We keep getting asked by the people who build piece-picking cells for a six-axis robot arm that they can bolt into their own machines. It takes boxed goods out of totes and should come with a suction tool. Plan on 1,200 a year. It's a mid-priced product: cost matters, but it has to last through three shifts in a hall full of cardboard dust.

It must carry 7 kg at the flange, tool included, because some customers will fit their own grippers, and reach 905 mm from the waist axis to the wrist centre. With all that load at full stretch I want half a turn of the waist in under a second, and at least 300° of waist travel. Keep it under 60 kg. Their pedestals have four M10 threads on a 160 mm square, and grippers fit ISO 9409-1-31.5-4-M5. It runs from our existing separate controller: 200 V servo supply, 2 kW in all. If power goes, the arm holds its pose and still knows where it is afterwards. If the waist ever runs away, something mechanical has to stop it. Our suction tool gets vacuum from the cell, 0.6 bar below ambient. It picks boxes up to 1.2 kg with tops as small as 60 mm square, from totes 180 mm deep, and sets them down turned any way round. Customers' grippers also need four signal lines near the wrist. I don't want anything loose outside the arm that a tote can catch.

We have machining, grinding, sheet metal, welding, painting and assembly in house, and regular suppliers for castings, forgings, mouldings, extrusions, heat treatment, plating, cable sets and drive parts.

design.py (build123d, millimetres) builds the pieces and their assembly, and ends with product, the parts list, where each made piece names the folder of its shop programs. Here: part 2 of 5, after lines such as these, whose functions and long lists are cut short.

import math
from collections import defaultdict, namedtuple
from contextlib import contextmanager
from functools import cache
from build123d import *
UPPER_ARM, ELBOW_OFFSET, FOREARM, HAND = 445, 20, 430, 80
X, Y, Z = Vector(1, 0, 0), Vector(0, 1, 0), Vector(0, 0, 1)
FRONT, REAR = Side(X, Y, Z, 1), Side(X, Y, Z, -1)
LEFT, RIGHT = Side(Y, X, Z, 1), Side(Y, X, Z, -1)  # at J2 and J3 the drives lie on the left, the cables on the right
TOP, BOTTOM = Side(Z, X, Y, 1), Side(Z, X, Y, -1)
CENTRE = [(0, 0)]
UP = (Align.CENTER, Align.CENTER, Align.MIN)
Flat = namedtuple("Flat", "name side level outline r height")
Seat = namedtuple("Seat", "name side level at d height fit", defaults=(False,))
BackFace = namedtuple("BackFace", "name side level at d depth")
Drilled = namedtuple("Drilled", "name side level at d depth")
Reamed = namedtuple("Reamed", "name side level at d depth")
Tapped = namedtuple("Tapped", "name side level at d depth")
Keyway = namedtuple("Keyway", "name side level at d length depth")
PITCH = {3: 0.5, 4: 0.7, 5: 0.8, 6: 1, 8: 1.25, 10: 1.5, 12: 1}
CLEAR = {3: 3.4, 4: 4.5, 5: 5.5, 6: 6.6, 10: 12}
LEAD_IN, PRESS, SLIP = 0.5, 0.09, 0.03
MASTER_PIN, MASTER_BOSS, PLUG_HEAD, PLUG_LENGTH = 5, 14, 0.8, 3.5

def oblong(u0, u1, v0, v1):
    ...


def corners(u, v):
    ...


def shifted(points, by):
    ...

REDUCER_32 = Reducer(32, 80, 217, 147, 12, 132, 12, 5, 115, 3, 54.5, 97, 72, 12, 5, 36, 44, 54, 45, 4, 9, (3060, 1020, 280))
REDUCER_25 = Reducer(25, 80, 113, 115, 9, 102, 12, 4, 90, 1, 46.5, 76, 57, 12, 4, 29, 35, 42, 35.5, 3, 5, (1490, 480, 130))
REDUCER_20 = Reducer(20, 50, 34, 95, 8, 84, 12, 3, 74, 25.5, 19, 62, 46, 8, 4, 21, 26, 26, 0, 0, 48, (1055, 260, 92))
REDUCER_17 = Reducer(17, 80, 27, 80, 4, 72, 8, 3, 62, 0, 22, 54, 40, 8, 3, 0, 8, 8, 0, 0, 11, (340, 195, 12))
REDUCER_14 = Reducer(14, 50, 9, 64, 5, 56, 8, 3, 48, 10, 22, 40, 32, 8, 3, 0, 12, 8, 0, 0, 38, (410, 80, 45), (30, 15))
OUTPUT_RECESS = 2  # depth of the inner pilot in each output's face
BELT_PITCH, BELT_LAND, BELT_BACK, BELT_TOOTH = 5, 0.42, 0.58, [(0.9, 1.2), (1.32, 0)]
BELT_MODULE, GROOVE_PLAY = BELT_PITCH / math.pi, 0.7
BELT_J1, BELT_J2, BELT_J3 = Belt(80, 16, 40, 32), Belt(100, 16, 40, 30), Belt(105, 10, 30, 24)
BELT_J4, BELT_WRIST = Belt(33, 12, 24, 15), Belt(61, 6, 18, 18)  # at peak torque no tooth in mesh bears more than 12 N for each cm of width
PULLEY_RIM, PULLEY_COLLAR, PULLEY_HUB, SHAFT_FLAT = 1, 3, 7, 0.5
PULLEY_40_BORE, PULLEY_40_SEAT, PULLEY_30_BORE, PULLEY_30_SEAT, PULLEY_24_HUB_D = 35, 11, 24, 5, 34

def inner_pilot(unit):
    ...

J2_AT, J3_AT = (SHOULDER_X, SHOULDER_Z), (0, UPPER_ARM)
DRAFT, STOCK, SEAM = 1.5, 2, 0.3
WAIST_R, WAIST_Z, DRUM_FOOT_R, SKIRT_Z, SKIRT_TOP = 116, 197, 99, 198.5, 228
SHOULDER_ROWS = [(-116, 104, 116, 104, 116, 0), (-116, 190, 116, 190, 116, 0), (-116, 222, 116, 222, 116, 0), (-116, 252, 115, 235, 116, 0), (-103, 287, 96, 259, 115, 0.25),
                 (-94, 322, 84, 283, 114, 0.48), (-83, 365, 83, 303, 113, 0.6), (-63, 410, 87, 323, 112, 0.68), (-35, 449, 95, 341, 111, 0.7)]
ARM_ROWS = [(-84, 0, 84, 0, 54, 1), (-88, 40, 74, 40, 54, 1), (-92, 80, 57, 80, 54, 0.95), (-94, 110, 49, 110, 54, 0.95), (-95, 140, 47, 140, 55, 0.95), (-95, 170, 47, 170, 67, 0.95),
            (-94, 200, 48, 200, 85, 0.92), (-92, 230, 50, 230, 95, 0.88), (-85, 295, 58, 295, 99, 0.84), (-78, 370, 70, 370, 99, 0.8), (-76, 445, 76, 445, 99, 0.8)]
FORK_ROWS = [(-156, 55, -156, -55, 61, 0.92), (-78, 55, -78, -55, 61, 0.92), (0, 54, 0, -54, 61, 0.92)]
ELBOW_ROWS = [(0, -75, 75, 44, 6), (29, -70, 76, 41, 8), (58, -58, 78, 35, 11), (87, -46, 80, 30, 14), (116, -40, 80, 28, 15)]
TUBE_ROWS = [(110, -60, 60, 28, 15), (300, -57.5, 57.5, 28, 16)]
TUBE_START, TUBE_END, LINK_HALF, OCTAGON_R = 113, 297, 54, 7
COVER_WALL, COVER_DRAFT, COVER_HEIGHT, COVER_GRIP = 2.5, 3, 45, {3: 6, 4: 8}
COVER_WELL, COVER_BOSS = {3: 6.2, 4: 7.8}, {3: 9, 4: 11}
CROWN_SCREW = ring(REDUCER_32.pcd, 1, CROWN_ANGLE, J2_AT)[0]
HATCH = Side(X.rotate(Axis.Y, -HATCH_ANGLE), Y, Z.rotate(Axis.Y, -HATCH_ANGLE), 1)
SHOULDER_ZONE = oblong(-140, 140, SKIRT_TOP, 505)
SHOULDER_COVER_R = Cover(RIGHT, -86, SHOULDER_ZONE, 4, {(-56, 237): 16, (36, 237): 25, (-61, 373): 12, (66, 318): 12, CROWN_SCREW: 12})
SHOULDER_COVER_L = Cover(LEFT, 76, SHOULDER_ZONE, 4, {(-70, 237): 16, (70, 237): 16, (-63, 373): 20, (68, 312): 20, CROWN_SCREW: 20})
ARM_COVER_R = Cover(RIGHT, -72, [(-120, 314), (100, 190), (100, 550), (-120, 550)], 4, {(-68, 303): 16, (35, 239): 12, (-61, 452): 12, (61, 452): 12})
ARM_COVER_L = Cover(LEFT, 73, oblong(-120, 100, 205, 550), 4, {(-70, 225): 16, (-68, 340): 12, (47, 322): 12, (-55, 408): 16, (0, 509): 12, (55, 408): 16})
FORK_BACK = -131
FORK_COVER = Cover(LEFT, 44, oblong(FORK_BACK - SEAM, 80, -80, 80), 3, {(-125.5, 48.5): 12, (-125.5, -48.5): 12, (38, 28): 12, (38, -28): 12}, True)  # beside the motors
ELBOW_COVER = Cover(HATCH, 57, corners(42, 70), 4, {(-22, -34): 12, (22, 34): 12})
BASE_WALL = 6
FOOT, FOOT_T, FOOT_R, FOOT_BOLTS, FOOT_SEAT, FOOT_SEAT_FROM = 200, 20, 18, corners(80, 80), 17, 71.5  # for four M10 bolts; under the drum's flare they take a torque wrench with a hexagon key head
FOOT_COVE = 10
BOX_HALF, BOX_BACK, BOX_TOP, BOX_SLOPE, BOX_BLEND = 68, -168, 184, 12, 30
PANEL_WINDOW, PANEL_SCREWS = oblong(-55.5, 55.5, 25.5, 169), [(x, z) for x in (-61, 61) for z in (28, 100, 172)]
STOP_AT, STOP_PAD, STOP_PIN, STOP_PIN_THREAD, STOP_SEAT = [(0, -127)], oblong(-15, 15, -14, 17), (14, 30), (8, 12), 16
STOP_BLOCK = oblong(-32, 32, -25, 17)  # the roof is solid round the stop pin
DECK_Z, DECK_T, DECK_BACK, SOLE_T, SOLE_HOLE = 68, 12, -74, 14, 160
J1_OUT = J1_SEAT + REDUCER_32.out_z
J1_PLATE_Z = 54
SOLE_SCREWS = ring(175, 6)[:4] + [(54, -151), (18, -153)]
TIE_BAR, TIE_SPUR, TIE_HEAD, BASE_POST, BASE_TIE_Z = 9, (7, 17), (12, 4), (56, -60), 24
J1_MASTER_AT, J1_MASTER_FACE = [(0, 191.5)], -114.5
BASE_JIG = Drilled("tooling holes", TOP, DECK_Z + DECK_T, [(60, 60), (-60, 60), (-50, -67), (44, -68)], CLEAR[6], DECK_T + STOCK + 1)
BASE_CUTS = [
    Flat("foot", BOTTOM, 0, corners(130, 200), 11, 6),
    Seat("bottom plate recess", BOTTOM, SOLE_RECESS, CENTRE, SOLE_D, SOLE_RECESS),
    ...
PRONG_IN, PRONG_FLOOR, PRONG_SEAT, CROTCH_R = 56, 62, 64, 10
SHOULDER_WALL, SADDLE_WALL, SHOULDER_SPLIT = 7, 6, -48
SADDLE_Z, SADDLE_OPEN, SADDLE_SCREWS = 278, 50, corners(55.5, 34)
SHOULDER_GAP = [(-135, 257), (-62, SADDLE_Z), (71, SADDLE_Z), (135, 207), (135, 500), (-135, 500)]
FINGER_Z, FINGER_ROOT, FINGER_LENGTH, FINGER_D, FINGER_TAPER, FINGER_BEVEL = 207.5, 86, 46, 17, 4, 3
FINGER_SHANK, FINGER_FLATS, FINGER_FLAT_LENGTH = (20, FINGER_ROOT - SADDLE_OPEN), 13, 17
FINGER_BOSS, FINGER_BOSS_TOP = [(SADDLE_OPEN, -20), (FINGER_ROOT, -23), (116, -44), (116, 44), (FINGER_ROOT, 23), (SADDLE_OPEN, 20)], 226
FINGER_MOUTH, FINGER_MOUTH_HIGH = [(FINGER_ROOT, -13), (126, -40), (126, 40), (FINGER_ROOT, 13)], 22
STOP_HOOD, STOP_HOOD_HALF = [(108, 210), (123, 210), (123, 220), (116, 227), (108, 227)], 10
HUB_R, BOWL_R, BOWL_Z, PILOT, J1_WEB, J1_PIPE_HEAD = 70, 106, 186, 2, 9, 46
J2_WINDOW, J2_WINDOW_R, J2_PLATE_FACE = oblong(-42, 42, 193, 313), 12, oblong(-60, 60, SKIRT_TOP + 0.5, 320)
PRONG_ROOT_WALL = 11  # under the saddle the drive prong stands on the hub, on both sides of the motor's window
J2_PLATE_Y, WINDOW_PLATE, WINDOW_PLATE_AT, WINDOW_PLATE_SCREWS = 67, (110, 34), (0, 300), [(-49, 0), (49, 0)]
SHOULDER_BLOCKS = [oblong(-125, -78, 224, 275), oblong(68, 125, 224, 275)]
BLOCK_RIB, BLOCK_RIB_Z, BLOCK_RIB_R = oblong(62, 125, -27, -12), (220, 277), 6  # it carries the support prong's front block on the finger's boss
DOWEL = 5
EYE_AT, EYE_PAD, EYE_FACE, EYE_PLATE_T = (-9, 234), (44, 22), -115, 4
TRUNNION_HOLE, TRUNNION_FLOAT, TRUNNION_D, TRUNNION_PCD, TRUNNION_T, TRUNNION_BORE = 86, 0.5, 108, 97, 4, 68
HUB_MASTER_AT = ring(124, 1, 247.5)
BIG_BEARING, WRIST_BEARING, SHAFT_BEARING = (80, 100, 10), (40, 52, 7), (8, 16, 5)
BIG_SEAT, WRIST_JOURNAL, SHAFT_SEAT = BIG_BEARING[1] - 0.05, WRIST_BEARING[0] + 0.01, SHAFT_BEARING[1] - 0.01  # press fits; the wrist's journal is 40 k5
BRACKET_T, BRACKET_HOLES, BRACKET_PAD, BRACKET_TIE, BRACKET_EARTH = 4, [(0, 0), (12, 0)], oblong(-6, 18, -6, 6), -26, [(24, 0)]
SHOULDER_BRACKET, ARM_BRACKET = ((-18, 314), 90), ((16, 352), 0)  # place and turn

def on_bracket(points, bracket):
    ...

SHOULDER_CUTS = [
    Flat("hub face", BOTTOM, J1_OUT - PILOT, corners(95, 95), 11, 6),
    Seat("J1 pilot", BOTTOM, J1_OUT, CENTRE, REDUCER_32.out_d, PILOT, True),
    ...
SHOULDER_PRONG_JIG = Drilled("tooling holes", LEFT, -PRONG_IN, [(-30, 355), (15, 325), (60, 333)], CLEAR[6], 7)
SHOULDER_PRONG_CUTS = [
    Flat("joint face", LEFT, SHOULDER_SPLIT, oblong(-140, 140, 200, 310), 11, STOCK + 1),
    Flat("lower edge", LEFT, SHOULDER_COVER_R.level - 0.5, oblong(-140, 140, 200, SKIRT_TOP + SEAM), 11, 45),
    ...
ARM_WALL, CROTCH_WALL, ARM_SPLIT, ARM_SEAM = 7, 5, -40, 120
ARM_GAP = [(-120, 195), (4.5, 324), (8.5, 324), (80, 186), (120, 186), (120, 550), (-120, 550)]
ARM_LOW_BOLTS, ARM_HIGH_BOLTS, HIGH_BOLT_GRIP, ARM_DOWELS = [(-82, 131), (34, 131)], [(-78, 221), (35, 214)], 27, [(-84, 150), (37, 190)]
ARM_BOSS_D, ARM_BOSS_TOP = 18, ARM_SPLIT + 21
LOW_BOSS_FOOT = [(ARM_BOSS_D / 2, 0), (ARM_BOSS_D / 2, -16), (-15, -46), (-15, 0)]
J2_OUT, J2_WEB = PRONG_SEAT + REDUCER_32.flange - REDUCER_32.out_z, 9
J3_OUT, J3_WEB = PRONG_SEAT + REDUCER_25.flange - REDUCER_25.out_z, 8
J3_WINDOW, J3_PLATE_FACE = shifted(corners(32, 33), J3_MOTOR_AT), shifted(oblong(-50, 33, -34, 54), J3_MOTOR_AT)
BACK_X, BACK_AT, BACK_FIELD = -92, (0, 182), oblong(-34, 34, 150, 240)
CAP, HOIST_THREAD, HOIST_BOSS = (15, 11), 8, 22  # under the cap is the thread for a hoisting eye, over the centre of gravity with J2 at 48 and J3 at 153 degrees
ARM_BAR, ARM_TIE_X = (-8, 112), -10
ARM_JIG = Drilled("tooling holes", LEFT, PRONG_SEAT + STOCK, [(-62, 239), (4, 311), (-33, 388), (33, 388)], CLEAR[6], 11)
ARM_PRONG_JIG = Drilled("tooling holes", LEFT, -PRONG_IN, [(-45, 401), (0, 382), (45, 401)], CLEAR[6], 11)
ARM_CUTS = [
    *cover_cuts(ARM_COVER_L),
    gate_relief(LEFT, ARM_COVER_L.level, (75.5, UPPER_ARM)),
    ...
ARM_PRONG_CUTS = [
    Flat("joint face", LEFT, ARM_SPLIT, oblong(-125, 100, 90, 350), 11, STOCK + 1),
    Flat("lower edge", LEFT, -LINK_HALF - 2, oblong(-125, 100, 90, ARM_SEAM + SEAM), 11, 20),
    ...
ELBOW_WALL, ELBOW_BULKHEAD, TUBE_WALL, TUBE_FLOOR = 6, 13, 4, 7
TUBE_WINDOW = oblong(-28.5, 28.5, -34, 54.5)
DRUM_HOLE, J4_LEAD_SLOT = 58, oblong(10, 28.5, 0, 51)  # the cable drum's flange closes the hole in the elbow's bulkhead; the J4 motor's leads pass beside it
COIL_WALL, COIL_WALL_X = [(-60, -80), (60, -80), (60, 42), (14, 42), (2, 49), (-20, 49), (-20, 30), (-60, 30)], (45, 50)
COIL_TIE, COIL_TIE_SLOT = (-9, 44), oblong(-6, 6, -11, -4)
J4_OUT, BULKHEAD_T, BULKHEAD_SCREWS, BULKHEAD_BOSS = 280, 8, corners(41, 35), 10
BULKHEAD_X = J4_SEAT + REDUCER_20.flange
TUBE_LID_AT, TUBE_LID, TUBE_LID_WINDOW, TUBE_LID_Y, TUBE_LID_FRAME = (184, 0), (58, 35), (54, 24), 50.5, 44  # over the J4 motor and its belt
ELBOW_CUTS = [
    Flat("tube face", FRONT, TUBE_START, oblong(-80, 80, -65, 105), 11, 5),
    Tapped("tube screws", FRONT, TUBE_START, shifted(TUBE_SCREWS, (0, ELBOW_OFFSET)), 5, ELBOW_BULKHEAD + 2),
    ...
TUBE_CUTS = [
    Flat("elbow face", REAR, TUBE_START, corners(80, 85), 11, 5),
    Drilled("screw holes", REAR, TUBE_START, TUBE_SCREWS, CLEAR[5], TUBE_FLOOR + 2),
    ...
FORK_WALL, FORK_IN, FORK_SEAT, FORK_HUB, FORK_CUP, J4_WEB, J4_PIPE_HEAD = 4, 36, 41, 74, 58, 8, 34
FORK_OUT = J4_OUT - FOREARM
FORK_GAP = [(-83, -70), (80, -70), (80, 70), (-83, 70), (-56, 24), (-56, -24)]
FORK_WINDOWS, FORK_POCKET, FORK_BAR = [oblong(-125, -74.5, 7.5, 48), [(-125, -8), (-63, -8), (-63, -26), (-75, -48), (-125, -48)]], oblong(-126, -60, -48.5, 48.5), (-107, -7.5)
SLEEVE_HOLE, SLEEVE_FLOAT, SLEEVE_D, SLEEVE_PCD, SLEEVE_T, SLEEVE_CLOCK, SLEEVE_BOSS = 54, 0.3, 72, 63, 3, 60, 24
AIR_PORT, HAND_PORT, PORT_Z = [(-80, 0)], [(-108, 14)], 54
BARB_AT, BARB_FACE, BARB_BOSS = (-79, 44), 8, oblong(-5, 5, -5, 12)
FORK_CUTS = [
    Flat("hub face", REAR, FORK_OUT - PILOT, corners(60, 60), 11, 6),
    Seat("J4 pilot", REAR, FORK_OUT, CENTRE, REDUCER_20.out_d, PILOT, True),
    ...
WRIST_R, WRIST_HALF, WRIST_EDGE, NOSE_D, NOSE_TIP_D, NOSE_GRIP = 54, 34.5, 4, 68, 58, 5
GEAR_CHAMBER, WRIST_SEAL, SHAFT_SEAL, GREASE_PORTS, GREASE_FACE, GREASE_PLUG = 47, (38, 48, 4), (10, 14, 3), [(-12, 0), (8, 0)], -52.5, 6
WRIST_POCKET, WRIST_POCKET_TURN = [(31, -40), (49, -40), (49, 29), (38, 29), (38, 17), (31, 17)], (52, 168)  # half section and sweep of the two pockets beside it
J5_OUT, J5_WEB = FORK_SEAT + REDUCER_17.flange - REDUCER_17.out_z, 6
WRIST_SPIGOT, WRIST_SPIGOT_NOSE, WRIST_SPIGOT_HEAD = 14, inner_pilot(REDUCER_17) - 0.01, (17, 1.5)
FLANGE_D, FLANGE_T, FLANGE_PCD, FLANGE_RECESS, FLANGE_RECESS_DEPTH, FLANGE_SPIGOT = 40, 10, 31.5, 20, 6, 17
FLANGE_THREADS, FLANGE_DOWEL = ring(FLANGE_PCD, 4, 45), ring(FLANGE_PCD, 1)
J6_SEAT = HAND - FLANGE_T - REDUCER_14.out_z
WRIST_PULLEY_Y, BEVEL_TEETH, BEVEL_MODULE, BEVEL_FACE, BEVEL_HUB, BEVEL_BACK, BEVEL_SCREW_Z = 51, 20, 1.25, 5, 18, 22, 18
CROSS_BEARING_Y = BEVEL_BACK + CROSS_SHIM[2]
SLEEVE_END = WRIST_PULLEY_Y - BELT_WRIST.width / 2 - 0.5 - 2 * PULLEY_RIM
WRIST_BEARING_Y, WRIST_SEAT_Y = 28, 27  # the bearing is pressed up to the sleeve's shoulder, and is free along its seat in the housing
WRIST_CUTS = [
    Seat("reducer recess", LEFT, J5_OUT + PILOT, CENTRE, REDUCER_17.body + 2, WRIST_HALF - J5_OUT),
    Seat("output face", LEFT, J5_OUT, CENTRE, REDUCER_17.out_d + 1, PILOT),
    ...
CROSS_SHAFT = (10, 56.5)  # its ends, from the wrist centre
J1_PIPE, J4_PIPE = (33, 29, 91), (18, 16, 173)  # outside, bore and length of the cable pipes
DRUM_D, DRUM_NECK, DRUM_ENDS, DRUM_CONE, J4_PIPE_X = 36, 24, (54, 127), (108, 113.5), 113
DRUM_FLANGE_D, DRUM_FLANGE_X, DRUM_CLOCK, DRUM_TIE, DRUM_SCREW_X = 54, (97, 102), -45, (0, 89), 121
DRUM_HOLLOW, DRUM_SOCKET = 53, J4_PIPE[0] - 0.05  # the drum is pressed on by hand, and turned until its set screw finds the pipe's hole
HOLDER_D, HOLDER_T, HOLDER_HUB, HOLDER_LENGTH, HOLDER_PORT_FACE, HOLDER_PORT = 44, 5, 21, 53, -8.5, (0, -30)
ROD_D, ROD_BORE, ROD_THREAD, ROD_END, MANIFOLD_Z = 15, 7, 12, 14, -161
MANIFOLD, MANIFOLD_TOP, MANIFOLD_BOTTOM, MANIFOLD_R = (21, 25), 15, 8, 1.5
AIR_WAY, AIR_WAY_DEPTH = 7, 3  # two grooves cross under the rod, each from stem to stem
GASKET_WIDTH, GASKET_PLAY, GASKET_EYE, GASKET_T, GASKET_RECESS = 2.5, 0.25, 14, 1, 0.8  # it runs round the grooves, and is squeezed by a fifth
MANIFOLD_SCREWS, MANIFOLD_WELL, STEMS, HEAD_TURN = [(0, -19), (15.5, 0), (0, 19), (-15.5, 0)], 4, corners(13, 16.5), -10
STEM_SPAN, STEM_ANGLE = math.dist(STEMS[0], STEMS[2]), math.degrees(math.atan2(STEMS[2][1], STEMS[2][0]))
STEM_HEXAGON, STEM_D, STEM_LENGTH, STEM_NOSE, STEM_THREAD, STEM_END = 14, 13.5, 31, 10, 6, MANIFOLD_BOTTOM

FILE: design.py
HOLDER_BORES = [Tapped("rod thread", BOTTOM, -HOLDER_LENGTH, CENTRE, ROD_THREAD, ROD_END + 1.5), Drilled("air way", BOTTOM, -HOLDER_LENGTH, CENTRE, ROD_BORE, HOLDER_LENGTH + HOLDER_PORT[1]),
                Tapped("air port", RIGHT, HOLDER_PORT_FACE, [HOLDER_PORT], 5, 5)]
STEM_BORES = [Drilled("air way", TOP, STEM_END, CENTRE, 2.5, STEM_END + 6), Drilled("air way", BOTTOM, -STEM_LENGTH, CENTRE, 4.2, STEM_LENGTH - 5), Tapped("cup thread", BOTTOM, -STEM_LENGTH, CENTRE, 5, 11.5)]
FITTING_AXIS, FITTING_REACH, ROD_FITTING, INNER_FITTING = 8.5, 20, (10, 16.7), (7, 8)
FITTING_TURN, TOOL_TUBE = -135, 570  # the elbow on the fork looks to the right, and the yellow tube stands out on that side in a loop
HOLDER_CUTS = [Drilled("screw holes", TOP, 0, FLANGE_THREADS, CLEAR[5], HOLDER_T + 0.5), Reamed("dowel hole", TOP, 0, FLANGE_DOWEL, DOWEL + SLIP, HOLDER_T + 0.5),
               Seat("air port face", RIGHT, HOLDER_PORT_FACE, [HOLDER_PORT], 13, 3)]


def crossed_grooves(name, width, depth):
    outline = corners((STEM_SPAN + width) / 2, width / 2)
    return [Flat(name, BOTTOM, depth, [tuple(Vector(p).rotate(Axis.Z, turn))[:2] for p in outline], width / 2 - 0.5, depth) for turn in (STEM_ANGLE, -STEM_ANGLE)]


GASKET_ROOM = 2 * (GASKET_WIDTH + GASKET_PLAY)
MANIFOLD_TOP_CUTS = [*crossed_grooves("gasket recess", AIR_WAY + GASKET_ROOM, GASKET_RECESS), *crossed_grooves("air way", AIR_WAY, AIR_WAY_DEPTH),
                     Seat("gasket recess round the rod", BOTTOM, GASKET_RECESS, CENTRE, GASKET_EYE + GASKET_ROOM, GASKET_RECESS), Seat("chamber round the rod", BOTTOM, AIR_WAY_DEPTH, CENTRE, GASKET_EYE, AIR_WAY_DEPTH),
                     Tapped("rod thread", BOTTOM, GASKET_RECESS, CENTRE, ROD_THREAD, MANIFOLD_TOP + 1), Drilled("screw holes", BOTTOM, 0, MANIFOLD_SCREWS, CLEAR[3], MANIFOLD_TOP + 1),
                     Seat("screw wells", TOP, MANIFOLD_TOP - MANIFOLD_WELL, MANIFOLD_SCREWS, COVER_WELL[3], MANIFOLD_WELL)]
MANIFOLD_BOTTOM_CUTS = [Tapped("stem threads", BOTTOM, 0, STEMS, STEM_THREAD, MANIFOLD_BOTTOM + 2), Tapped("screw threads", BOTTOM, 0, MANIFOLD_SCREWS, 3, MANIFOLD_BOTTOM + 1)]

# ================================================================ features
def spot(side, level, at=(0, 0), turn=0):
    """A place on a side of a piece, with z looking out of it and x turned from u toward v."""
    across = side.u * math.cos(math.radians(turn)) + side.v * math.sin(math.radians(turn))
    return Plane(side.axis * level + side.u * at[0] + side.v * at[1], across, side.axis * side.sign).location


def outline_on(side, level, points, r=0, grow=0):
    plane = Plane(spot(side, level))
    flat = [(u, v * side.v.dot(plane.y_dir)) for u, v in points]
    clockwise = sum(a[0] * b[1] - b[0] * a[1] for a, b in zip(flat, flat[1:] + flat[:1])) < 0
    with BuildSketch(plane) as outline:
        Polygon(*(flat[::-1] if clockwise else flat), align=None)
        if grow:
            offset(amount=grow, kind=Kind.INTERSECTION)
        if r:
            fillet(outline.vertices(), r)
    return outline.sketch


def pad(side, low, high, points, r=0, grow=0, mode=Mode.ADD):
    extrude(outline_on(side, low, points, r, grow), amount=high - low, dir=side.axis, mode=mode)


def bosses(side, low, high, points, d, mode=Mode.ADD):
    with Locations([spot(side, (low + high) / 2, p) for p in points]):
        Cylinder(d / 2, abs(high - low), mode=mode)


def half_section(profile, r=0, plane=Plane.XZ):
    with BuildSketch(plane) as half:
        Polygon(*profile, align=None)
        if r:
            fillet([v for v in half.vertices() if v.X > 0], r)
    return half.sketch


def cutters(cut):
    """What one machined feature takes away."""
    if isinstance(cut, Flat):
        with BuildPart() as cutter:
            extrude(outline_on(cut.side, cut.level, cut.outline, cut.r), amount=cut.height)
        return [cutter.part]
    if isinstance(cut, Keyway):
        with BuildPart() as cutter:
            with BuildSketch():
                SlotOverall(cut.length, cut.d, 90)
            extrude(amount=cut.depth, both=True)
        return [spot(cut.side, cut.level, p) * cutter.part for p in cut.at]
    r = cut.d / 2
    if isinstance(cut, Seat):
        mouth = [(r, cut.height - LEAD_IN), (r + LEAD_IN, cut.height)] if cut.fit else [(r, cut.height)]
        profile = [(0, 0), (r, 0), *mouth, (0, cut.height)]
    elif isinstance(cut, BackFace):
        profile = oblong(0, r, -cut.depth, 0)
    else:
        core, deep = pilot_hole(cut)
        step = [(core / 2, -cut.depth), (core / 2, -deep)] if deep > cut.depth else []
        profile = [(0, 0), (r, 0), (r, -cut.depth), *step, (0, -deep - 0.3 * core)]
    with BuildPart() as cutter:
        revolve(half_section(profile), Axis.Z)
    return [spot(cut.side, cut.level, p) * cutter.part for p in cut.at]


def machine(cuts):
    """Takes the listed faces, seats and holes out of the piece that is being built."""
    add([cutter for cut in cuts for cutter in cutters(cut)], mode=Mode.SUBTRACT)


def pilot_hole(cut):
    """Diameter and depth that are drilled for a hole."""
    if isinstance(cut, Tapped):
        return round(cut.d - PITCH[cut.d] + 0.01, 1), cut.depth + 2 * PITCH[cut.d]
    return (round(cut.d - (0.2 if cut.d < 13 else 0.5), 1), cut.depth + 1) if isinstance(cut, Reamed) else (cut.d, cut.depth)


# ================================================================ skin
def even(rows, count):
    """Rows at even steps, on curves that pass through the given ones and never overshoot them."""
    steps = [math.dist(a[:2], b[:2]) + math.dist(a[2:4], b[2:4]) for a, b in zip(rows, rows[1:])]
    rates = [[(v - u) / h for u, v in zip(a, b)] for a, b, h in zip(rows, rows[1:], steps)]
    slopes = [rates[0], *([2 * p * q / (p + q) if p * q > 0 else 0 for p, q in zip(a, b)] for a, b in zip(rates, rates[1:])), rates[-1]]
    out = [rows[0]]
    for i in range(1, count - 1):
        s, k = i * sum(steps) / (count - 1), 0
        while s > steps[k]:
            s, k = s - steps[k], k + 1
        t, h = s / steps[k], steps[k]
        out.append([(1 + 2 * t) * (1 - t) ** 2 * a + t * (1 - t) ** 2 * h * p + t * t * (3 - 2 * t) * b + t * t * (t - 1) * h * q
                    for a, b, p, q in zip(rows[k], rows[k + 1], slopes[k], slopes[k + 1])])
    return out + [rows[-1]]


def link_section(row, wall, sides=(1, -1)):
    """A link's section, drafted from the parting at y = 0; one side gives the half that a round end is swept from."""
    rear, front = Vector(row[0], 0, row[1]), Vector(row[2], 0, row[3])
    deep, wide, full = (front - rear).length / 2 - wall, row[4] - wall, row[5]
    lean = wide * math.tan(math.radians(DRAFT)) * min(1, 3 * full)
    run, corner = 0.397 + 0.603 * full, 0.788 + 0.212 * full
    poles = [(deep, 0), (deep - lean * run, wide * run), ((deep - lean) * corner, wide * corner), ((deep - lean) * run, wide), (0, wide)]
    with BuildSketch(Plane((rear + front) / 2, front - rear, (front - rear).cross(Y))) as outline:
        with BuildLine():
            for u in sides:
                for v in (1, -1):
                    Bezier(*[(u * a, v * b) for a, b in poles])
            if len(sides) == 1:
                Line((0, -wide), (0, wide))
        make_face()
    return outline.sketch


def link(rows, wall, ends, count):
    """A sculpted link, or with a wall the room in it; ends: (row, side) of each end that is round about its joint."""
    with BuildPart() as body:
        shank = loft([link_section(row, wall) for row in even(rows, count)], mode=Mode.PRIVATE)
        heads = [revolve(link_section(row, wall, (side,)), Axis(((row[0] + row[2]) / 2, 0, (row[1] + row[3]) / 2), Y), 180, mode=Mode.PRIVATE) for row, side in ends]
        curved = [face for part in (shank, *heads) for face in part.faces().filter_by(GeomType.PLANE, reverse=True)]
        square_end = shank.faces().filter_by(GeomType.PLANE).sort_by_distance(((rows[0][0] + rows[0][2]) / 2, 0, (rows[0][1] + rows[0][3]) / 2))[:2 - len(ends)]
        add(Solid(Shell(curved + list(square_end))))
    return body.part


def octagon(row, wall, lower_half=False):
    x, low, high, flat, bevel = row
    low, high, flat, bevel, half = low + wall, high - wall, flat - 0.3 * wall, bevel - 0.4 * wall, LINK_HALF - wall
    lean = flat * math.tan(math.radians(DRAFT))
    with BuildSketch(Plane.YZ.offset(x)) as outline:
        with BuildLine():
            for s in (1, -1):
                FilletPolyline((0, high), (s * flat, high - lean), (s * half, high - bevel), (s * half, low + bevel), (s * flat, low + lean), (0, low), radius=OCTAGON_R)
        make_face()
        if lower_half:
            Rectangle(4 * half, 2 * high, align=(Align.CENTER, Align.MIN), mode=Mode.SUBTRACT)
    return outline.sketch


@cache
def shoulder_skin(wall=0):
    return link(SHOULDER_ROWS, wall, [(SHOULDER_ROWS[-1], -1)], 20)


@cache
def arm_skin(wall=0):
    return link(ARM_ROWS, wall, [(ARM_ROWS[0], 1), (ARM_ROWS[-1], -1)], 20)


@cache
def fork_skin(wall=0):
    return link(FORK_ROWS, wall, [(FORK_ROWS[-1], -1)], 4)


@cache
def elbow_skin(wall=0):
    with BuildPart() as body:
        loft([octagon(row, wall) for row in ELBOW_ROWS])
        revolve(octagon(ELBOW_ROWS[0], wall, lower_half=True), Axis.Y, 180)
    return body.part


@cache
def tube_skin(wall=0):
    with BuildPart() as body:
        loft([octagon(row, wall) for row in TUBE_ROWS], ruled=True)
    return body.part


def base_plan(z, r, wall):
    """The drum with its connector box, at one height."""
    half, back = BOX_HALF - wall, BOX_BACK - STOCK + 2.25 * wall
    with BuildSketch(Plane.XY.offset(z)) as plan:
        with Locations(Rot(0, 0, -90)):
            Circle(r - wall)
        Polygon((-half, 0), (-half, back), (0, back - half * math.tan(math.radians(DRAFT))), (half, back), (half, 0), align=None)
        fillet([v for v in plan.vertices() if back + 1 < v.Y < -1], BOX_BLEND + wall)
    return plan.sketch


def base_skin(wall=0):
    rise = math.tan(math.radians(BOX_SLOPE))
    roof = [(y, BOX_TOP - wall + (y - BOX_BACK) * rise) for y in (BOX_BACK - 15, -60)]
    with BuildPart() as body:
        loft([base_plan(-2 * STOCK, DRUM_FOOT_R, wall), base_plan(WAIST_Z + 2 * STOCK, WAIST_R, wall)], ruled=True)
        with BuildPart(mode=Mode.SUBTRACT):  # the box's roof falls toward the panel
            loft([outline_on(FRONT, x, [*shifted(roof, (0, -abs(x) * math.tan(math.radians(DRAFT)))), (-60, 230), (BOX_BACK - 15, 230)]) for x in (-WAIST_R, 0, WAIST_R)], ruled=True)
            Cylinder(WAIST_R + 0.2 - wall, 500, mode=Mode.SUBTRACT)
    return body.part


# ================================================================ castings: the outer form, less what the cores leave out, then the machining
def fork_gap(points, half, grow=0):
    """The room between two prongs, blended into their roots."""
    with BuildPart() as gap:
        extrude(outline_on(LEFT, -half, points, grow=grow), amount=2 * half)
        fillet([e for e in gap.edges() if abs(e.center().Y) > half - 1], (CROTCH_R if half > FORK_SEAT + STOCK else 3) + grow)
    return gap.part


def cover_room(cover):
    pad(cover.side, cover.level + cover.side.sign * STOCK, cover.level + cover.side.sign * 60, cover.outline, grow=-1)


def tie_spur(side, root, at, away):
    """A spur that the harness is tied to; its head, set away from the wires, keeps the tie on."""
    neck = root + side.sign * TIE_SPUR[1]
    bosses(side, root, neck, [at], TIE_SPUR[0])
    bosses(side, neck, neck + side.sign * TIE_HEAD[1], shifted([at], away), TIE_HEAD[0])


@cache
def base_form():
    with BuildPart() as form:
        with BuildSketch(Plane.XY.offset(-2 * STOCK)) as foot:
            lean = FOOT / 2 * math.tan(math.radians(DRAFT))
            Polygon(*[(s * x, s * y) for s in (1, -1) for x, y in ((FOOT / 2, lean - FOOT / 2 - 2), (FOOT / 2, FOOT / 2 + 2 - lean), (0, FOOT / 2 + 2))], align=None)
            fillet([v for v in foot.vertices() if abs(v.X) > 1], FOOT_R)
        extrude(amount=FOOT_T + 2 * STOCK + 1)
        pad(LEFT, -FOOT, FOOT, [(-FOOT, -10), (FOOT, -10), (FOOT, FOOT_T + 1 - 2 * lean), (0, FOOT_T + 1), (-FOOT, FOOT_T + 1 - 2 * lean)], mode=Mode.INTERSECT)
        with BuildPart():  # cove between the foot and the drum
            with BuildSketch(Plane.XZ):
                with Locations((DRUM_FOOT_R + 2 + FOOT_COVE, FOOT_T - 1.5 + FOOT_COVE)):
                    Rectangle(2 * FOOT_COVE, 2 * FOOT_COVE, align=(Align.MAX, Align.MAX))
                    Circle(FOOT_COVE, mode=Mode.SUBTRACT)
            revolve(axis=Axis.Z)
            extrude(foot.sketch, amount=2 * FOOT_T, mode=Mode.INTERSECT)
        add(base_skin())
        (left, back), _, (right, front), _ = shifted(STOP_PAD, STOP_AT[0])
        pad(TOP, BOX_TOP, WAIST_Z + 2 * STOCK, [(left, back), (0, back - right * math.tan(math.radians(DRAFT))), (right, back), (right, front), (left, front)])
    return form.part


@cache
def base_core():
    with BuildPart() as core:
        add(base_skin(BASE_WALL))
        with BuildPart(mode=Mode.SUBTRACT):
            pad(TOP, -10, SOLE_T, corners(FOOT, FOOT))  # sole, open under the reducer and the motor
            bosses(TOP, -10, SOLE_T, CENTRE, SOLE_HOLE, Mode.SUBTRACT)
            pad(TOP, -10, SOLE_T, oblong(-61.5, 61.5, -156, 0), 4, mode=Mode.SUBTRACT)
            bosses(TOP, -10, SOLE_T, BASE_JIG.at[:2], 13, Mode.SUBTRACT)
            bosses(TOP, -10, SOLE_T, SOLE_SCREWS[4:], 18)
            pad(TOP, DECK_Z - STOCK, DECK_Z + DECK_T, oblong(-FOOT, FOOT, DECK_BACK, FOOT))  # deck of the J1 reducer
            bosses(TOP, DECK_Z - 5, DECK_Z + DECK_T + 5, CENTRE, REDUCER_32.body - 2 * STOCK, Mode.SUBTRACT)
            pad(TOP, J1_PLATE_Z - STOCK, DECK_Z, oblong(-70, 0, -165, -139), 3)  # ledges of the motor plate
            pad(TOP, J1_PLATE_Z - STOCK, DECK_Z, oblong(16, 32, -95, -77), 3)
            pad(TOP, DECK_Z - STOCK, DECK_Z + DECK_T, oblong(16, 34, -97, -70), 3)
            bosses(TOP, 8, DECK_Z, [BASE_POST], TIE_BAR)  # post and spur that the harness is tied to
            tie_spur(RIGHT, BASE_POST[1], (BASE_POST[0], BASE_TIE_Z), (2, 0))
            pad(TOP, WAIST_Z - STOP_SEAT - 1, WAIST_Z + 5, shifted(STOP_BLOCK, STOP_AT[0]), 8)
        pad(LEFT, BOX_BACK - 10, BOX_BACK + 13, PANEL_WINDOW, 4)
    return core.part


def casting(form, core, cuts):
    with BuildPart() as piece:
        add(form)
        add(core, mode=Mode.SUBTRACT)
        machine(cuts)
    return piece.part


def make_base():
    return casting(base_form(), base_core(), [BASE_JIG, *BASE_CUTS])


def tied_bosses(side, low, high, points, middle, d=12):
    """Screw bosses, each with a web that runs away from the middle into the wall."""
    for p in points:
        away = math.degrees(math.atan2(p[1] - middle(p)[1], p[0] - middle(p)[0]))
        with BuildSketch(Plane(spot(side, low, p, away))) as boss:
            SlotCenterPoint((15, 0), (0, 0), d)
        extrude(boss.sketch, amount=high - low, dir=side.axis)


def level_with(p):
    return 0, p[1]


@cache
def shoulder_room():
    """The room in the shoulder and both its prongs."""
    with BuildPart() as room:
        add(shoulder_skin(SHOULDER_WALL))
        with BuildPart(mode=Mode.SUBTRACT):
            add(fork_gap(SHOULDER_GAP, PRONG_FLOOR, SADDLE_WALL))
            for block in SHOULDER_BLOCKS:
                pad(LEFT, -WAIST_R, SHOULDER_SPLIT + 22, block)
    return room.part


@cache
def shoulder_form():
    with BuildPart() as form:
        add(shoulder_skin())
        loft([outline_on(LEFT, y, STOP_HOOD, 3, -abs(y) / 20) for y in (-STOP_HOOD_HALF, 0, STOP_HOOD_HALF)], ruled=True)
    return form.part


@cache
def shoulder_core():
    floor, inner = BOWL_Z + SADDLE_WALL, HUB_R - SADDLE_WALL
    web, hole = J1_OUT + J1_WEB + STOCK, J1_PIPE_HEAD / 2 - STOCK
    with BuildPart() as core:
        add(shoulder_room())
        with BuildPart(mode=Mode.SUBTRACT):
            revolve(half_section([(hole, 90), (130, 90), (130, 206), (99, 206), (99, floor), (inner, floor), (inner, web), (hole, web)], 3), Axis.Z)  # hub and bowl
            pad(LEFT, PRONG_FLOOR - PRONG_ROOT_WALL, PRONG_FLOOR, oblong(-125, 125, BOWL_Z, 300))  # the drive prong's wall runs down to the bowl
            pad(TOP, BOWL_Z + 1, FINGER_BOSS_TOP, FINGER_BOSS, 6)
            pad(TOP, *BLOCK_RIB_Z, BLOCK_RIB, BLOCK_RIB_R)
            pad(LEFT, PRONG_IN + 1, J2_PLATE_Y + STOCK, J2_PLATE_FACE, 5, -2)
            bosses(LEFT, BOWL_R - 11, BOWL_R - 3, shifted(J1_MASTER_AT, (0, 2)), MASTER_BOSS)
            bosses(LEFT, PRONG_IN + 1, PRONG_SEAT + STOCK, [J2_AT], REDUCER_32.od + 12)
            tied_bosses(LEFT, PRONG_IN + 1, WAIST_R, list(SHOULDER_COVER_L.screws)[:-1], level_with)
            pad(LEFT, -WAIST_R, EYE_FACE + 12, shifted(oblong(-21, 21, -35, 0), EYE_AT))
        with BuildPart():
            pad(LEFT, -130, SHOULDER_SPLIT - STOCK, SHOULDER_ZONE)  # the support prong's place, less the lifting pad
            pad(LEFT, -130, EYE_FACE + 12, shifted(corners(EYE_PAD[0] / 2, EYE_PAD[1] / 2), EYE_AT), 10, mode=Mode.SUBTRACT)
            add(fork_gap(SHOULDER_GAP, PRONG_IN))
            pad(LEFT, 40, PRONG_SEAT + 5, J2_WINDOW, J2_WINDOW_R)
            pad(TOP, SADDLE_Z - 10, SADDLE_Z + 5, oblong(-SADDLE_OPEN, SADDLE_OPEN, -60, PRONG_IN - 5), 4)
            bosses(LEFT, 40, PRONG_SEAT + 5, [J2_AT], REDUCER_32.body - 3 * STOCK)
            cover_room(SHOULDER_COVER_L)
            pad(TOP, FINGER_Z - FINGER_MOUTH_HIGH / 2, FINGER_Z + FINGER_MOUTH_HIGH / 2, FINGER_MOUTH, 4)
            revolve(half_section([(HUB_R, 90), (135, 90), (135, SKIRT_Z), (BOWL_R, SKIRT_Z), (BOWL_R, BOWL_Z), (HUB_R, BOWL_Z)], 3), Axis.Z)
        pad(LEFT, EYE_FACE + 4, EYE_FACE + 12, shifted(corners(EYE_PAD[0] / 2, EYE_PAD[1] / 2), EYE_AT), 10, mode=Mode.SUBTRACT)
    return core.part


def make_shoulder():
    return casting(shoulder_form(), shoulder_core(), SHOULDER_CUTS)


@cache
def shoulder_prong_form():
    with BuildPart() as form:
        add(shoulder_skin())
        extrude(outline_on(RIGHT, SHOULDER_SPLIT + STOCK, SHOULDER_ZONE, grow=STOCK), amount=SHOULDER_SPLIT - SHOULDER_COVER_R.level + 2 * STOCK, taper=DRAFT, mode=Mode.INTERSECT)
    return form.part


@cache
def shoulder_prong_core():
    with BuildPart() as core:
        add(shoulder_room())
        with BuildPart(mode=Mode.SUBTRACT):
            bosses(LEFT, -PRONG_SEAT - STOCK, -PRONG_IN - 1, [J2_AT], TRUNNION_D + 8)
            bosses(LEFT, -PRONG_SEAT - STOCK, -PRONG_IN - 1, shifted(HUB_MASTER_AT, J2_AT), MASTER_BOSS)
            tied_bosses(LEFT, -WAIST_R, -PRONG_IN - 1, list(SHOULDER_COVER_R.screws)[2:], lambda p: J2_AT if p == CROWN_SCREW else level_with(p))
            pad(LEFT, -WAIST_R, -73, oblong(-120, 120, 220, 243))  # rail for the cover's lower screws
            pad(LEFT, -WAIST_R, -PRONG_IN - 1, on_bracket(BRACKET_PAD, SHOULDER_BRACKET), 5)
        with BuildPart():
            add(fork_gap(SHOULDER_GAP, PRONG_IN))
            pad(LEFT, -70, -40, oblong(-43, 43, 220, SADDLE_Z - 0.5), 3)  # notch for the J2 motor's tail
            bosses(LEFT, -PRONG_SEAT - 5, -40, [J2_AT], TRUNNION_HOLE - 3 * STOCK)
            pad(LEFT, -PRONG_IN, -40, oblong(-SADDLE_OPEN, SADDLE_OPEN, 220, SADDLE_Z + 15))
    return core.part


def make_shoulder_prong():
    return casting(shoulder_prong_form(), shoulder_prong_core(), [SHOULDER_PRONG_JIG, *SHOULDER_PRONG_CUTS])


def hub_walls(unit, out, web):
    """The cup for a reducer and the ring for a bearing."""
    cup, floor = unit.body / 2 + 8, out - web - STOCK
    revolve(half_section([(0, floor), (cup, floor), (cup, 60), (0, 60)], 4, Plane.XY), Axis.Y)
    bosses(LEFT, -60, ARM_SPLIT, CENTRE, BIG_BEARING[1] + 16)
    bosses(LEFT, -60, ARM_SPLIT, HUB_MASTER_AT, MASTER_BOSS)


def hub_openings(unit, out):
    cup, seat = unit.body / 2, BIG_BEARING[1] / 2 - 3
    revolve(half_section([(0, -60), (seat, -60), (seat, -30), (20, -30), (20, out + PILOT + 1.6), (cup, out + PILOT + 1.6), (cup, 60), (0, 60)], 0, Plane.XY), Axis.Y)


@cache
def arm_room():
    with BuildPart() as room:
        add(arm_skin(ARM_WALL))
        with BuildPart(mode=Mode.SUBTRACT):
            add(fork_gap(ARM_GAP, PRONG_FLOOR, CROTCH_WALL))
            tied_bosses(LEFT, -100, ARM_BOSS_TOP, ARM_LOW_BOLTS + ARM_HIGH_BOLTS, level_with, ARM_BOSS_D)
            tied_bosses(LEFT, -100, ARM_SPLIT + 12, ARM_DOWELS, level_with)
    return room.part

@cache
def arm_core():
    with BuildPart() as core:
        add(arm_room())
        with BuildPart(mode=Mode.SUBTRACT):
            hub_walls(REDUCER_32, J2_OUT, J2_WEB)
            for bolt, inward in zip(ARM_LOW_BOLTS, (1, -1)):
                pad(LEFT, -100, ARM_BOSS_TOP, shifted([(inward * u, v) for u, v in LOW_BOSS_FOOT], bolt))
            pad(LEFT, PRONG_IN, PRONG_FLOOR, oblong(-115, 115, 205, 340))  # the drive prong's wall runs on under the J3 motor
            pad(LEFT, PRONG_IN + 1, PRONG_SEAT + STOCK, J3_PLATE_FACE, 5, -2)
            bosses(LEFT, PRONG_IN + 1, PRONG_SEAT + STOCK, [J3_AT], 150)
            tied_bosses(LEFT, PRONG_IN + 1, 100, list(ARM_COVER_L.screws), lambda p: (0, min(p[1], UPPER_ARM)))
            bosses(FRONT, -100, BACK_X + 24, [BACK_AT], HOIST_BOSS)
            bosses(FRONT, -100, 60, [ARM_BAR], TIE_BAR)  # bar and spur that the harness is tied to
            tie_spur(TOP, ARM_BAR[1], (ARM_TIE_X, ARM_BAR[0]), (0, 2))
        with BuildPart():
            hub_openings(REDUCER_32, J2_OUT)
            pad(LEFT, PRONG_IN - 1, PRONG_SEAT + 5, J3_WINDOW, 8)
            add(fork_gap(ARM_GAP, PRONG_IN))
            pad(LEFT, -110, ARM_SPLIT - STOCK, oblong(-125, 125, ARM_SEAM + 1, 555))
            bosses(LEFT, 40, PRONG_SEAT + 5, [J3_AT], REDUCER_25.body - 3 * STOCK)
            cover_room(ARM_COVER_L)
    return core.part


def make_upper_arm():
    return casting(arm_skin(), arm_core(), [ARM_JIG, *ARM_CUTS])


@cache
def arm_prong_form():
    with BuildPart() as form:
        add(arm_skin())
        extrude(outline_on(RIGHT, ARM_SPLIT + STOCK, oblong(-125, 125, ARM_SEAM - STOCK, 555)), amount=70, taper=DRAFT, mode=Mode.INTERSECT)
    return form.part


@cache
def arm_prong_core():
    with BuildPart() as core:
        add(arm_room())
        with BuildPart(mode=Mode.SUBTRACT):
            bosses(LEFT, -PRONG_SEAT - STOCK, -PRONG_IN - 1, [J3_AT], 150)
            tied_bosses(LEFT, -100, -PRONG_IN - 1, list(ARM_COVER_R.screws), level_with, 11)
            pad(LEFT, -100, -PRONG_IN - 1, on_bracket(BRACKET_PAD, ARM_BRACKET), 5)
        with BuildPart():
            add(fork_gap(ARM_GAP, PRONG_IN))
            bosses(LEFT, -PRONG_SEAT - 5, -40, [J3_AT], TRUNNION_HOLE - 3 * STOCK)
            cover_room(ARM_COVER_R)
    return core.part


def make_arm_prong():
    return casting(arm_prong_form(), arm_prong_core(), [ARM_PRONG_JIG, *ARM_PRONG_CUTS])


@cache
def elbow_core():
    with BuildPart() as core:
        add(elbow_skin(ELBOW_WALL))
        with BuildPart(mode=Mode.SUBTRACT):
            hub_walls(REDUCER_25, J3_OUT, J3_WEB)
            pad(FRONT, TUBE_START - ELBOW_BULKHEAD, 130, corners(100, 100))
            pad(FRONT, *COIL_WALL_X, COIL_WALL, 4)
            pad(FRONT, *COIL_WALL_X, shifted(COIL_TIE_SLOT, COIL_TIE), 3, mode=Mode.SUBTRACT)
            for v in (1, -1):  # lips of the hatch
                pad(HATCH, ELBOW_COVER.level - 5, 80, oblong(-60, 60, v * 35, v * 60))
            tied_bosses(HATCH, ELBOW_COVER.level - 14, 80, list(ELBOW_COVER.screws), lambda p: (p[0], 0))
        with BuildPart():
            hub_openings(REDUCER_25, J3_OUT)
            bosses(FRONT, TUBE_START - ELBOW_BULKHEAD - 2, 130, [(0, ELBOW_OFFSET)], DRUM_HOLE)
            pad(FRONT, TUBE_START - ELBOW_BULKHEAD - 2, 130, shifted(J4_LEAD_SLOT, (0, ELBOW_OFFSET)), 6)
            cover_room(ELBOW_COVER)
    return core.part


def make_elbow():
    return casting(elbow_skin(), elbow_core(), ELBOW_CUTS)


@cache
def tube_core():
    with BuildPart() as core:
        add(tube_skin(TUBE_WALL))
        with BuildPart(mode=Mode.SUBTRACT):
            pad(FRONT, 100, TUBE_START + TUBE_FLOOR + 1, corners(100, 100))
            tied_bosses(FRONT, BULKHEAD_X - 15, BULKHEAD_X + STOCK, BULKHEAD_SCREWS, lambda p: (0, 0), BULKHEAD_BOSS)
            pad(LEFT, TUBE_LID_FRAME, 60, shifted(oblong(-TUBE_LID[0] - 12, TUBE_LID[0] + 4, -TUBE_LID[1] - 4, TUBE_LID[1] + 4), TUBE_LID_AT), 5)
        pad(LEFT, TUBE_LID_FRAME - 1, 60, shifted(corners(*TUBE_LID_WINDOW), TUBE_LID_AT), 6)
        pad(FRONT, 100, TUBE_START + TUBE_FLOOR + 3, TUBE_WINDOW, 4)
    return core.part


def make_forearm_tube():
    return casting(tube_skin(), tube_core(), TUBE_CUTS)


@cache
def fork_core():
    with BuildPart() as core:
        add(fork_skin(FORK_WALL))
        with BuildPart(mode=Mode.INTERSECT):
            pad(LEFT, -FORK_IN, FORK_IN, oblong(FORK_BACK + 5, 0, -70, 70))
            pad(LEFT, -60, 60, FORK_GAP, grow=FORK_WALL, mode=Mode.SUBTRACT)
            pad(LEFT, AIR_PORT[0][1] - 6, BARB_FACE + 1, shifted(BARB_BOSS, BARB_AT), 4.8, mode=Mode.SUBTRACT)
            for s in (1, -1):
                bosses(LEFT, s * (FORK_IN - 4), s * FORK_IN, list(FORK_COVER.screws)[:2], 6.5, Mode.SUBTRACT)
            pad(TOP, -3, 3, shifted([(-15, -35), (-8, -35), (-8, -3), (4, -3), (4, -7.5), (8.5, -7.5), (8.5, 3), (-15, 3)], FORK_BAR), 2, mode=Mode.SUBTRACT)  # hook that the harness is tied to
        with BuildPart():
            pad(FRONT, -165, FORK_BACK, corners(70, 70))  # round the hub
            bosses(FRONT, -165, FORK_BACK, CENTRE, FORK_HUB, Mode.SUBTRACT)
            bosses(FRONT, FORK_OUT + J4_WEB + STOCK, FORK_BACK + 6, CENTRE, FORK_CUP)
            bosses(FRONT, -165, FORK_BACK, CENTRE, J4_PIPE_HEAD - 2 * STOCK)
            add(fork_gap(FORK_GAP, FORK_IN))
            bosses(LEFT, 0, 60, CENTRE, REDUCER_17.body - 2 * STOCK)
            bosses(LEFT, -60, 0, CENTRE, SLEEVE_HOLE - 2 * STOCK)
            for s in (1, -1):
                pad(LEFT, s * (FORK_COVER.level + STOCK), s * 70, oblong(-165, 80, -70, 70))
                for window in FORK_WINDOWS:
                    pad(LEFT, s * (FORK_IN - 1), s * 50, [(x, s * z) for x, z in window], 6)
    return core.part


def make_fork():
    return casting(fork_skin(), fork_core(), FORK_CUTS)


@cache
def wrist_form():
    rim = WRIST_R - WRIST_HALF * math.tan(math.radians(DRAFT))
    with BuildPart() as form:
        revolve(half_section([(0, -WRIST_HALF), (rim, -WRIST_HALF), (WRIST_R, 0), (rim, WRIST_HALF), (0, WRIST_HALF)], WRIST_EDGE, Plane.XY), Axis.Y)
        bosses(FRONT, 0, WRIST_R + 1, CENTRE, NOSE_D)
        pad(FRONT, J6_SEAT + STOCK + 1, 60, corners(60, 60), mode=Mode.SUBTRACT)
    return form.part


@cache
def wrist_core():
    start, end = WRIST_POCKET_TURN
    with BuildPart() as core:
        for turn in (start, -end):
            revolve(half_section(WRIST_POCKET, 3, Plane.XY.rotated((0, turn, 0))), Axis.Y, end - start)
        bosses(LEFT, -40, J5_OUT - J5_WEB - STOCK, CENTRE, GEAR_CHAMBER - 2 * STOCK)
        bosses(FRONT, 0, 60, CENTRE, REDUCER_14.neck[0] - 2 * STOCK)
        bosses(FRONT, J6_SEAT - REDUCER_14.depth + 1, 60, CENTRE, REDUCER_14.body - 2 * STOCK)
        bosses(LEFT, J5_OUT + PILOT + 1.6, 40, CENTRE, REDUCER_17.body - STOCK)
    return core.part


def make_wrist_housing():
    return casting(wrist_form(), wrist_core(), WRIST_CUTS)


# ================================================================ moulded covers
def screw_seat(cover, at):
    return cover.level + cover.side.sign * (cover.screws[at] - COVER_GRIP[cover.screw])


def cover_zone(cover, inset=0):
    with BuildPart() as zone:
        extrude(outline_on(cover.side, cover.level, cover.outline, grow=-SEAM - inset), amount=COVER_HEIGHT, taper=COVER_DRAFT)
        if cover is SHOULDER_COVER_R:  # notch round the lifting plate
            notch = shifted(oblong(-EYE_PAD[0] / 2, EYE_PAD[0] / 2, -30, EYE_PAD[1] / 2), EYE_AT)
            extrude(outline_on(LEFT, cover.level - COVER_HEIGHT, notch, 12, 2), amount=COVER_HEIGHT, taper=COVER_DRAFT, mode=Mode.SUBTRACT)
    return zone.part


def cover_outside(skin, cover):
    """A cover as its cavity forms it: solid, with the wells of its screws."""
    well = COVER_WELL[cover.screw] / 2
    with BuildPart() as outside:
        add(skin())
        add(cover_zone(cover), mode=Mode.INTERSECT)
        with Locations([spot(cover.side, screw_seat(cover, p), p) for p in cover.screws]):
            Cone(well, well + 1, 30, align=UP, mode=Mode.SUBTRACT)
    return outside.part


def cover_inside(skin, cover):
    """What the mould's core forms: the room round the screw bosses, and their holes."""
    boss, hole, lean = COVER_BOSS[cover.screw] / 2, CLEAR[cover.screw] / 2, math.tan(math.radians(1))
    with BuildPart() as inside:
        add(skin(COVER_WALL))
        if cover.closed:
            add(cover_zone(cover, COVER_WALL), mode=Mode.INTERSECT)
            end_wall = inside.faces().sort_by(Axis.X)[0]
            fillet(end_wall.edges().sort_by(Axis.Y)[1:], COVER_WALL / 2)
        with Locations([spot(cover.side, cover.level - cover.side.sign, p) for p in cover.screws]):
            Cone(boss, boss + COVER_HEIGHT * lean, COVER_HEIGHT, align=UP, mode=Mode.SUBTRACT)
        for p in cover.screws:
            grip = abs(screw_seat(cover, p) - cover.level)
            with Locations(spot(cover.side, cover.level, p)):
                Cone(hole + grip * lean, hole, grip, align=UP)
    return inside.part


def shell(skin, cover):
    with BuildPart() as piece:
        add(cover_outside(skin, cover))
        add(cover_inside(skin, cover), mode=Mode.SUBTRACT)
    return piece.part


def make_right_shoulder_cover():
    return shell(shoulder_skin, SHOULDER_COVER_R)


def make_left_shoulder_cover():
    return shell(shoulder_skin, SHOULDER_COVER_L)


def make_right_arm_cover():
    return shell(arm_skin, ARM_COVER_R)


def make_left_arm_cover():
    return shell(arm_skin, ARM_COVER_L)


def make_elbow_cover():
    return shell(elbow_skin, ELBOW_COVER)


def make_fork_cover():
    return shell(fork_skin, FORK_COVER)


# ================================================================ turned pieces: half sections as (radius, z)
def eased(profile, *marked, size=LEAD_IN):
    """The profile with a chamfer at each of the marked corners."""
    out = []
    for k, p in enumerate(profile):
        beside = (profile[k - 1], profile[(k + 1) % len(profile)])
        out += [tuple(a + (b - a) * size / math.dist(p, q) for a, b in zip(p, q)) for q in beside] if k in marked else [p]
    return out


def tip_radius(teeth):
    return round(teeth * BELT_MODULE / 2 - BELT_LAND, 2)


def pulley_profile(unit, belt, bore):
    r, high = tip_radius(belt.wheel), belt.width + 1
    collar = unit.in_d / 2 + 2
    skirt = [(collar, -PULLEY_COLLAR), (collar, 0), (r, 0)] if collar < r - 2 else [(r, -PULLEY_COLLAR)]
    return eased([(bore / 2, high), (bore / 2, 0), (unit.in_d / 2, 0), (unit.in_d / 2, -PULLEY_COLLAR), *skirt, (r, high)], 3, size=0.3)


def pipe_profile(pipe, head, web):
    """A cable pipe whose head is pressed into a web; its collar is shut in between the web and the reducer."""
    outside, bore, length = pipe[0] / 2, pipe[1] / 2, pipe[2]
    r, collar = (head + PRESS) / 2, head / 2 + 1.2
    return eased([(bore, 0), (bore, -length), (outside, -length), (outside, -web - 1.5), (collar, -web - 1.5), (collar, -web), (r, -web), (r, 0)], 0, 1, 7)


def thread_end(d, length, shoulder, way):
    """A threaded end with its relief, from the shoulder outward."""
    root, relief = d / 2 - 0.7 * PITCH[d], 2 * PITCH[d]
    return [(r, shoulder + way * z) for r, z in ((root, 0), (root, relief), (d / 2, relief), (d / 2, length - 0.8), (d / 2 - 0.8, length))]


PULLEY_40_PROFILE, PULLEY_30_PROFILE = pulley_profile(REDUCER_32, BELT_J1, PULLEY_40_BORE), pulley_profile(REDUCER_25, BELT_J3, PULLEY_30_BORE)
PULLEY_24_PROFILE = eased([(REDUCER_20.in_d / 2, BELT_J4.width + 2), (REDUCER_20.in_d / 2, -PULLEY_HUB), (PULLEY_24_HUB_D / 2, -PULLEY_HUB), (PULLEY_24_HUB_D / 2, 0),
                           (tip_radius(BELT_J4.wheel), 0), (tip_radius(BELT_J4.wheel), BELT_J4.width + 2)], 1)
J1_PIPE_PROFILE = pipe_profile(J1_PIPE, J1_PIPE_HEAD, J1_WEB)
# The pipe's hub stands in the J4 output's inner pilot. The fork's screws draw the web over it, and the half rings shut it in.
PIPE_HUB_ENDS = (J4_OUT - OUTPUT_RECESS + 0.5, J4_OUT + J4_WEB - 0.3)
PIPE_HUB_PROFILE = eased([(J4_PIPE[1] / 2, PIPE_HUB_ENDS[1]), (J4_PIPE[1] / 2, J4_PIPE_X + J4_PIPE[2]), ((J4_PIPE[0] - PRESS) / 2, J4_PIPE_X + J4_PIPE[2]), ((J4_PIPE[0] - PRESS) / 2, PIPE_HUB_ENDS[0]),
                          (inner_pilot(REDUCER_20) / 2 - 0.1, PIPE_HUB_ENDS[0]), (inner_pilot(REDUCER_20) / 2 - 0.1, J4_OUT), ((J4_PIPE_HEAD + PRESS) / 2, J4_OUT),
                          ((J4_PIPE_HEAD + PRESS) / 2, PIPE_HUB_ENDS[1])], 0, 3, 7)
DRUM_PROFILE = eased([(DRUM_SOCKET / 2, DRUM_ENDS[1]), (DRUM_SOCKET / 2, J4_PIPE_X), (J4_PIPE[1] / 2, J4_PIPE_X), (J4_PIPE[1] / 2, DRUM_ENDS[0]),
                      (DRUM_D / 2, DRUM_ENDS[0]), (DRUM_D / 2, DRUM_FLANGE_X[0]), (DRUM_FLANGE_D / 2, DRUM_FLANGE_X[0]), (DRUM_FLANGE_D / 2, DRUM_FLANGE_X[1]),
                      (DRUM_D / 2, DRUM_FLANGE_X[1]), (DRUM_D / 2, DRUM_CONE[0]), (DRUM_NECK / 2, DRUM_CONE[1]), (DRUM_NECK / 2, DRUM_ENDS[1])], 0, 4, 6, 7, size=0.8)
FINGER_PROFILE = eased([(0, FINGER_LENGTH), (0, -FINGER_SHANK[1]), ((FINGER_SHANK[0] + SLIP) / 2, -FINGER_SHANK[1]), ((FINGER_SHANK[0] + SLIP) / 2, 0), (FINGER_D / 2, FINGER_TAPER),
                        (FINGER_D / 2, FINGER_LENGTH - FINGER_BEVEL), (FINGER_D / 2 - FINGER_BEVEL, FINGER_LENGTH)], 2)
WRIST_SPIGOT_PROFILE = eased([(0, WRIST_SPIGOT_HEAD[1]), (0, 0.25 - J5_WEB - OUTPUT_RECESS), (WRIST_SPIGOT_NOSE / 2, 0.25 - J5_WEB - OUTPUT_RECESS), (WRIST_SPIGOT_NOSE / 2, 0.3 - J5_WEB),
                              ((WRIST_SPIGOT + SLIP) / 2, 1.2 - J5_WEB), ((WRIST_SPIGOT + SLIP) / 2, 0), (WRIST_SPIGOT_HEAD[0] / 2, 0), (WRIST_SPIGOT_HEAD[0] / 2, WRIST_SPIGOT_HEAD[1])], 2, size=0.3)
TRUNNION_SHOULDER, TRUNNION_END = LINK_HALF - PRONG_SEAT, LINK_HALF - BIG_BEARING[2] - 1 - PRONG_SEAT
TRUNNION_PROFILE = eased([(TRUNNION_BORE / 2, TRUNNION_T), (TRUNNION_BORE / 2, TRUNNION_END), ((BIG_BEARING[0] - SLIP) / 2, TRUNNION_END), ((BIG_BEARING[0] - SLIP) / 2, TRUNNION_SHOULDER),
                          (TRUNNION_HOLE / 2 - TRUNNION_FLOAT, TRUNNION_SHOULDER), (TRUNNION_HOLE / 2 - TRUNNION_FLOAT, 0), (TRUNNION_D / 2, 0), (TRUNNION_D / 2, TRUNNION_T)], 0, 1, 2, 4, size=0.8)
SLEEVE_PROFILE = eased([(SHAFT_SEAT / 2, SLEEVE_END), (SHAFT_SEAT / 2, SLEEVE_END - SHAFT_BEARING[2]), (SHAFT_SEAL[1] / 2, SLEEVE_END - SHAFT_BEARING[2]),
                        (SHAFT_SEAL[1] / 2, CROSS_BEARING_Y + SHAFT_BEARING[2]), (SHAFT_SEAT / 2, CROSS_BEARING_Y + SHAFT_BEARING[2]), (SHAFT_SEAT / 2, CROSS_BEARING_Y),
                        (BEVEL_HUB / 2 + 1, CROSS_BEARING_Y), (BEVEL_HUB / 2 + 1, BEVEL_BACK), (WRIST_SEAL[0] / 2, BEVEL_BACK), (WRIST_SEAL[0] / 2, WRIST_BEARING_Y),
                        (WRIST_JOURNAL / 2, WRIST_BEARING_Y), (WRIST_JOURNAL / 2, WRIST_BEARING_Y + WRIST_BEARING[2]), (WRIST_BEARING[0] / 2 + 1.5, WRIST_BEARING_Y + WRIST_BEARING[2]),
                        (WRIST_BEARING[0] / 2 + 1.5, FORK_IN), (SLEEVE_HOLE / 2 - SLEEVE_FLOAT, FORK_IN), (SLEEVE_HOLE / 2 - SLEEVE_FLOAT, FORK_SEAT),
                        (SLEEVE_D / 2, FORK_SEAT), (SLEEVE_D / 2, FORK_SEAT + SLEEVE_T), (SLEEVE_BOSS / 2, FORK_SEAT + SLEEVE_T), (SLEEVE_BOSS / 2, SLEEVE_END)], 0, 5, 8, 10, 14, size=0.4)
CROSS_SHAFT_COLLAR = (CROSS_BEARING_Y + SHAFT_BEARING[2], SLEEVE_END - SHAFT_BEARING[2] - 0.2)  # shut in between the bearings; the seal runs on it
CROSS_SHAFT_PROFILE = eased([(0, CROSS_SHAFT[1]), (0, CROSS_SHAFT[0]), (SHAFT_BEARING[0] / 2, CROSS_SHAFT[0]), (SHAFT_BEARING[0] / 2, CROSS_SHAFT_COLLAR[0]), (SHAFT_SEAL[0] / 2, CROSS_SHAFT_COLLAR[0]),
                             (SHAFT_SEAL[0] / 2, CROSS_SHAFT_COLLAR[1]), (SHAFT_BEARING[0] / 2, CROSS_SHAFT_COLLAR[1]), (SHAFT_BEARING[0] / 2, CROSS_SHAFT[1])], 2, 4, 5, 7, size=0.4)
NOSE_PROFILE = [(FLANGE_D / 2 + 0.5, REDUCER_14.out_z - 0.5), (FLANGE_D / 2 + 0.5, REDUCER_14.out_z - 2.5), (REDUCER_14.body / 2 + 0.1, REDUCER_14.out_z - 2.5), (REDUCER_14.body / 2 + 0.1, REDUCER_14.flange),
                (REDUCER_14.od / 2 + 0.25, REDUCER_14.flange), (REDUCER_14.od / 2 + 0.25, SEAM), (NOSE_D / 2, SEAM), (NOSE_D / 2, REDUCER_14.flange + NOSE_GRIP + 3), (NOSE_TIP_D / 2, REDUCER_14.out_z - 0.5)]
FLANGE_PROFILE = eased([(0, FLANGE_T + 1.5), (0, FLANGE_RECESS_DEPTH), (FLANGE_RECESS / 2, FLANGE_RECESS_DEPTH), (FLANGE_RECESS / 2, 0), (FLANGE_D / 2, 0), (FLANGE_D / 2, FLANGE_T),
                        ((FLANGE_SPIGOT - SLIP) / 2, FLANGE_T), ((FLANGE_SPIGOT - SLIP) / 2, FLANGE_T + 1.5)], 3, 4, 7)
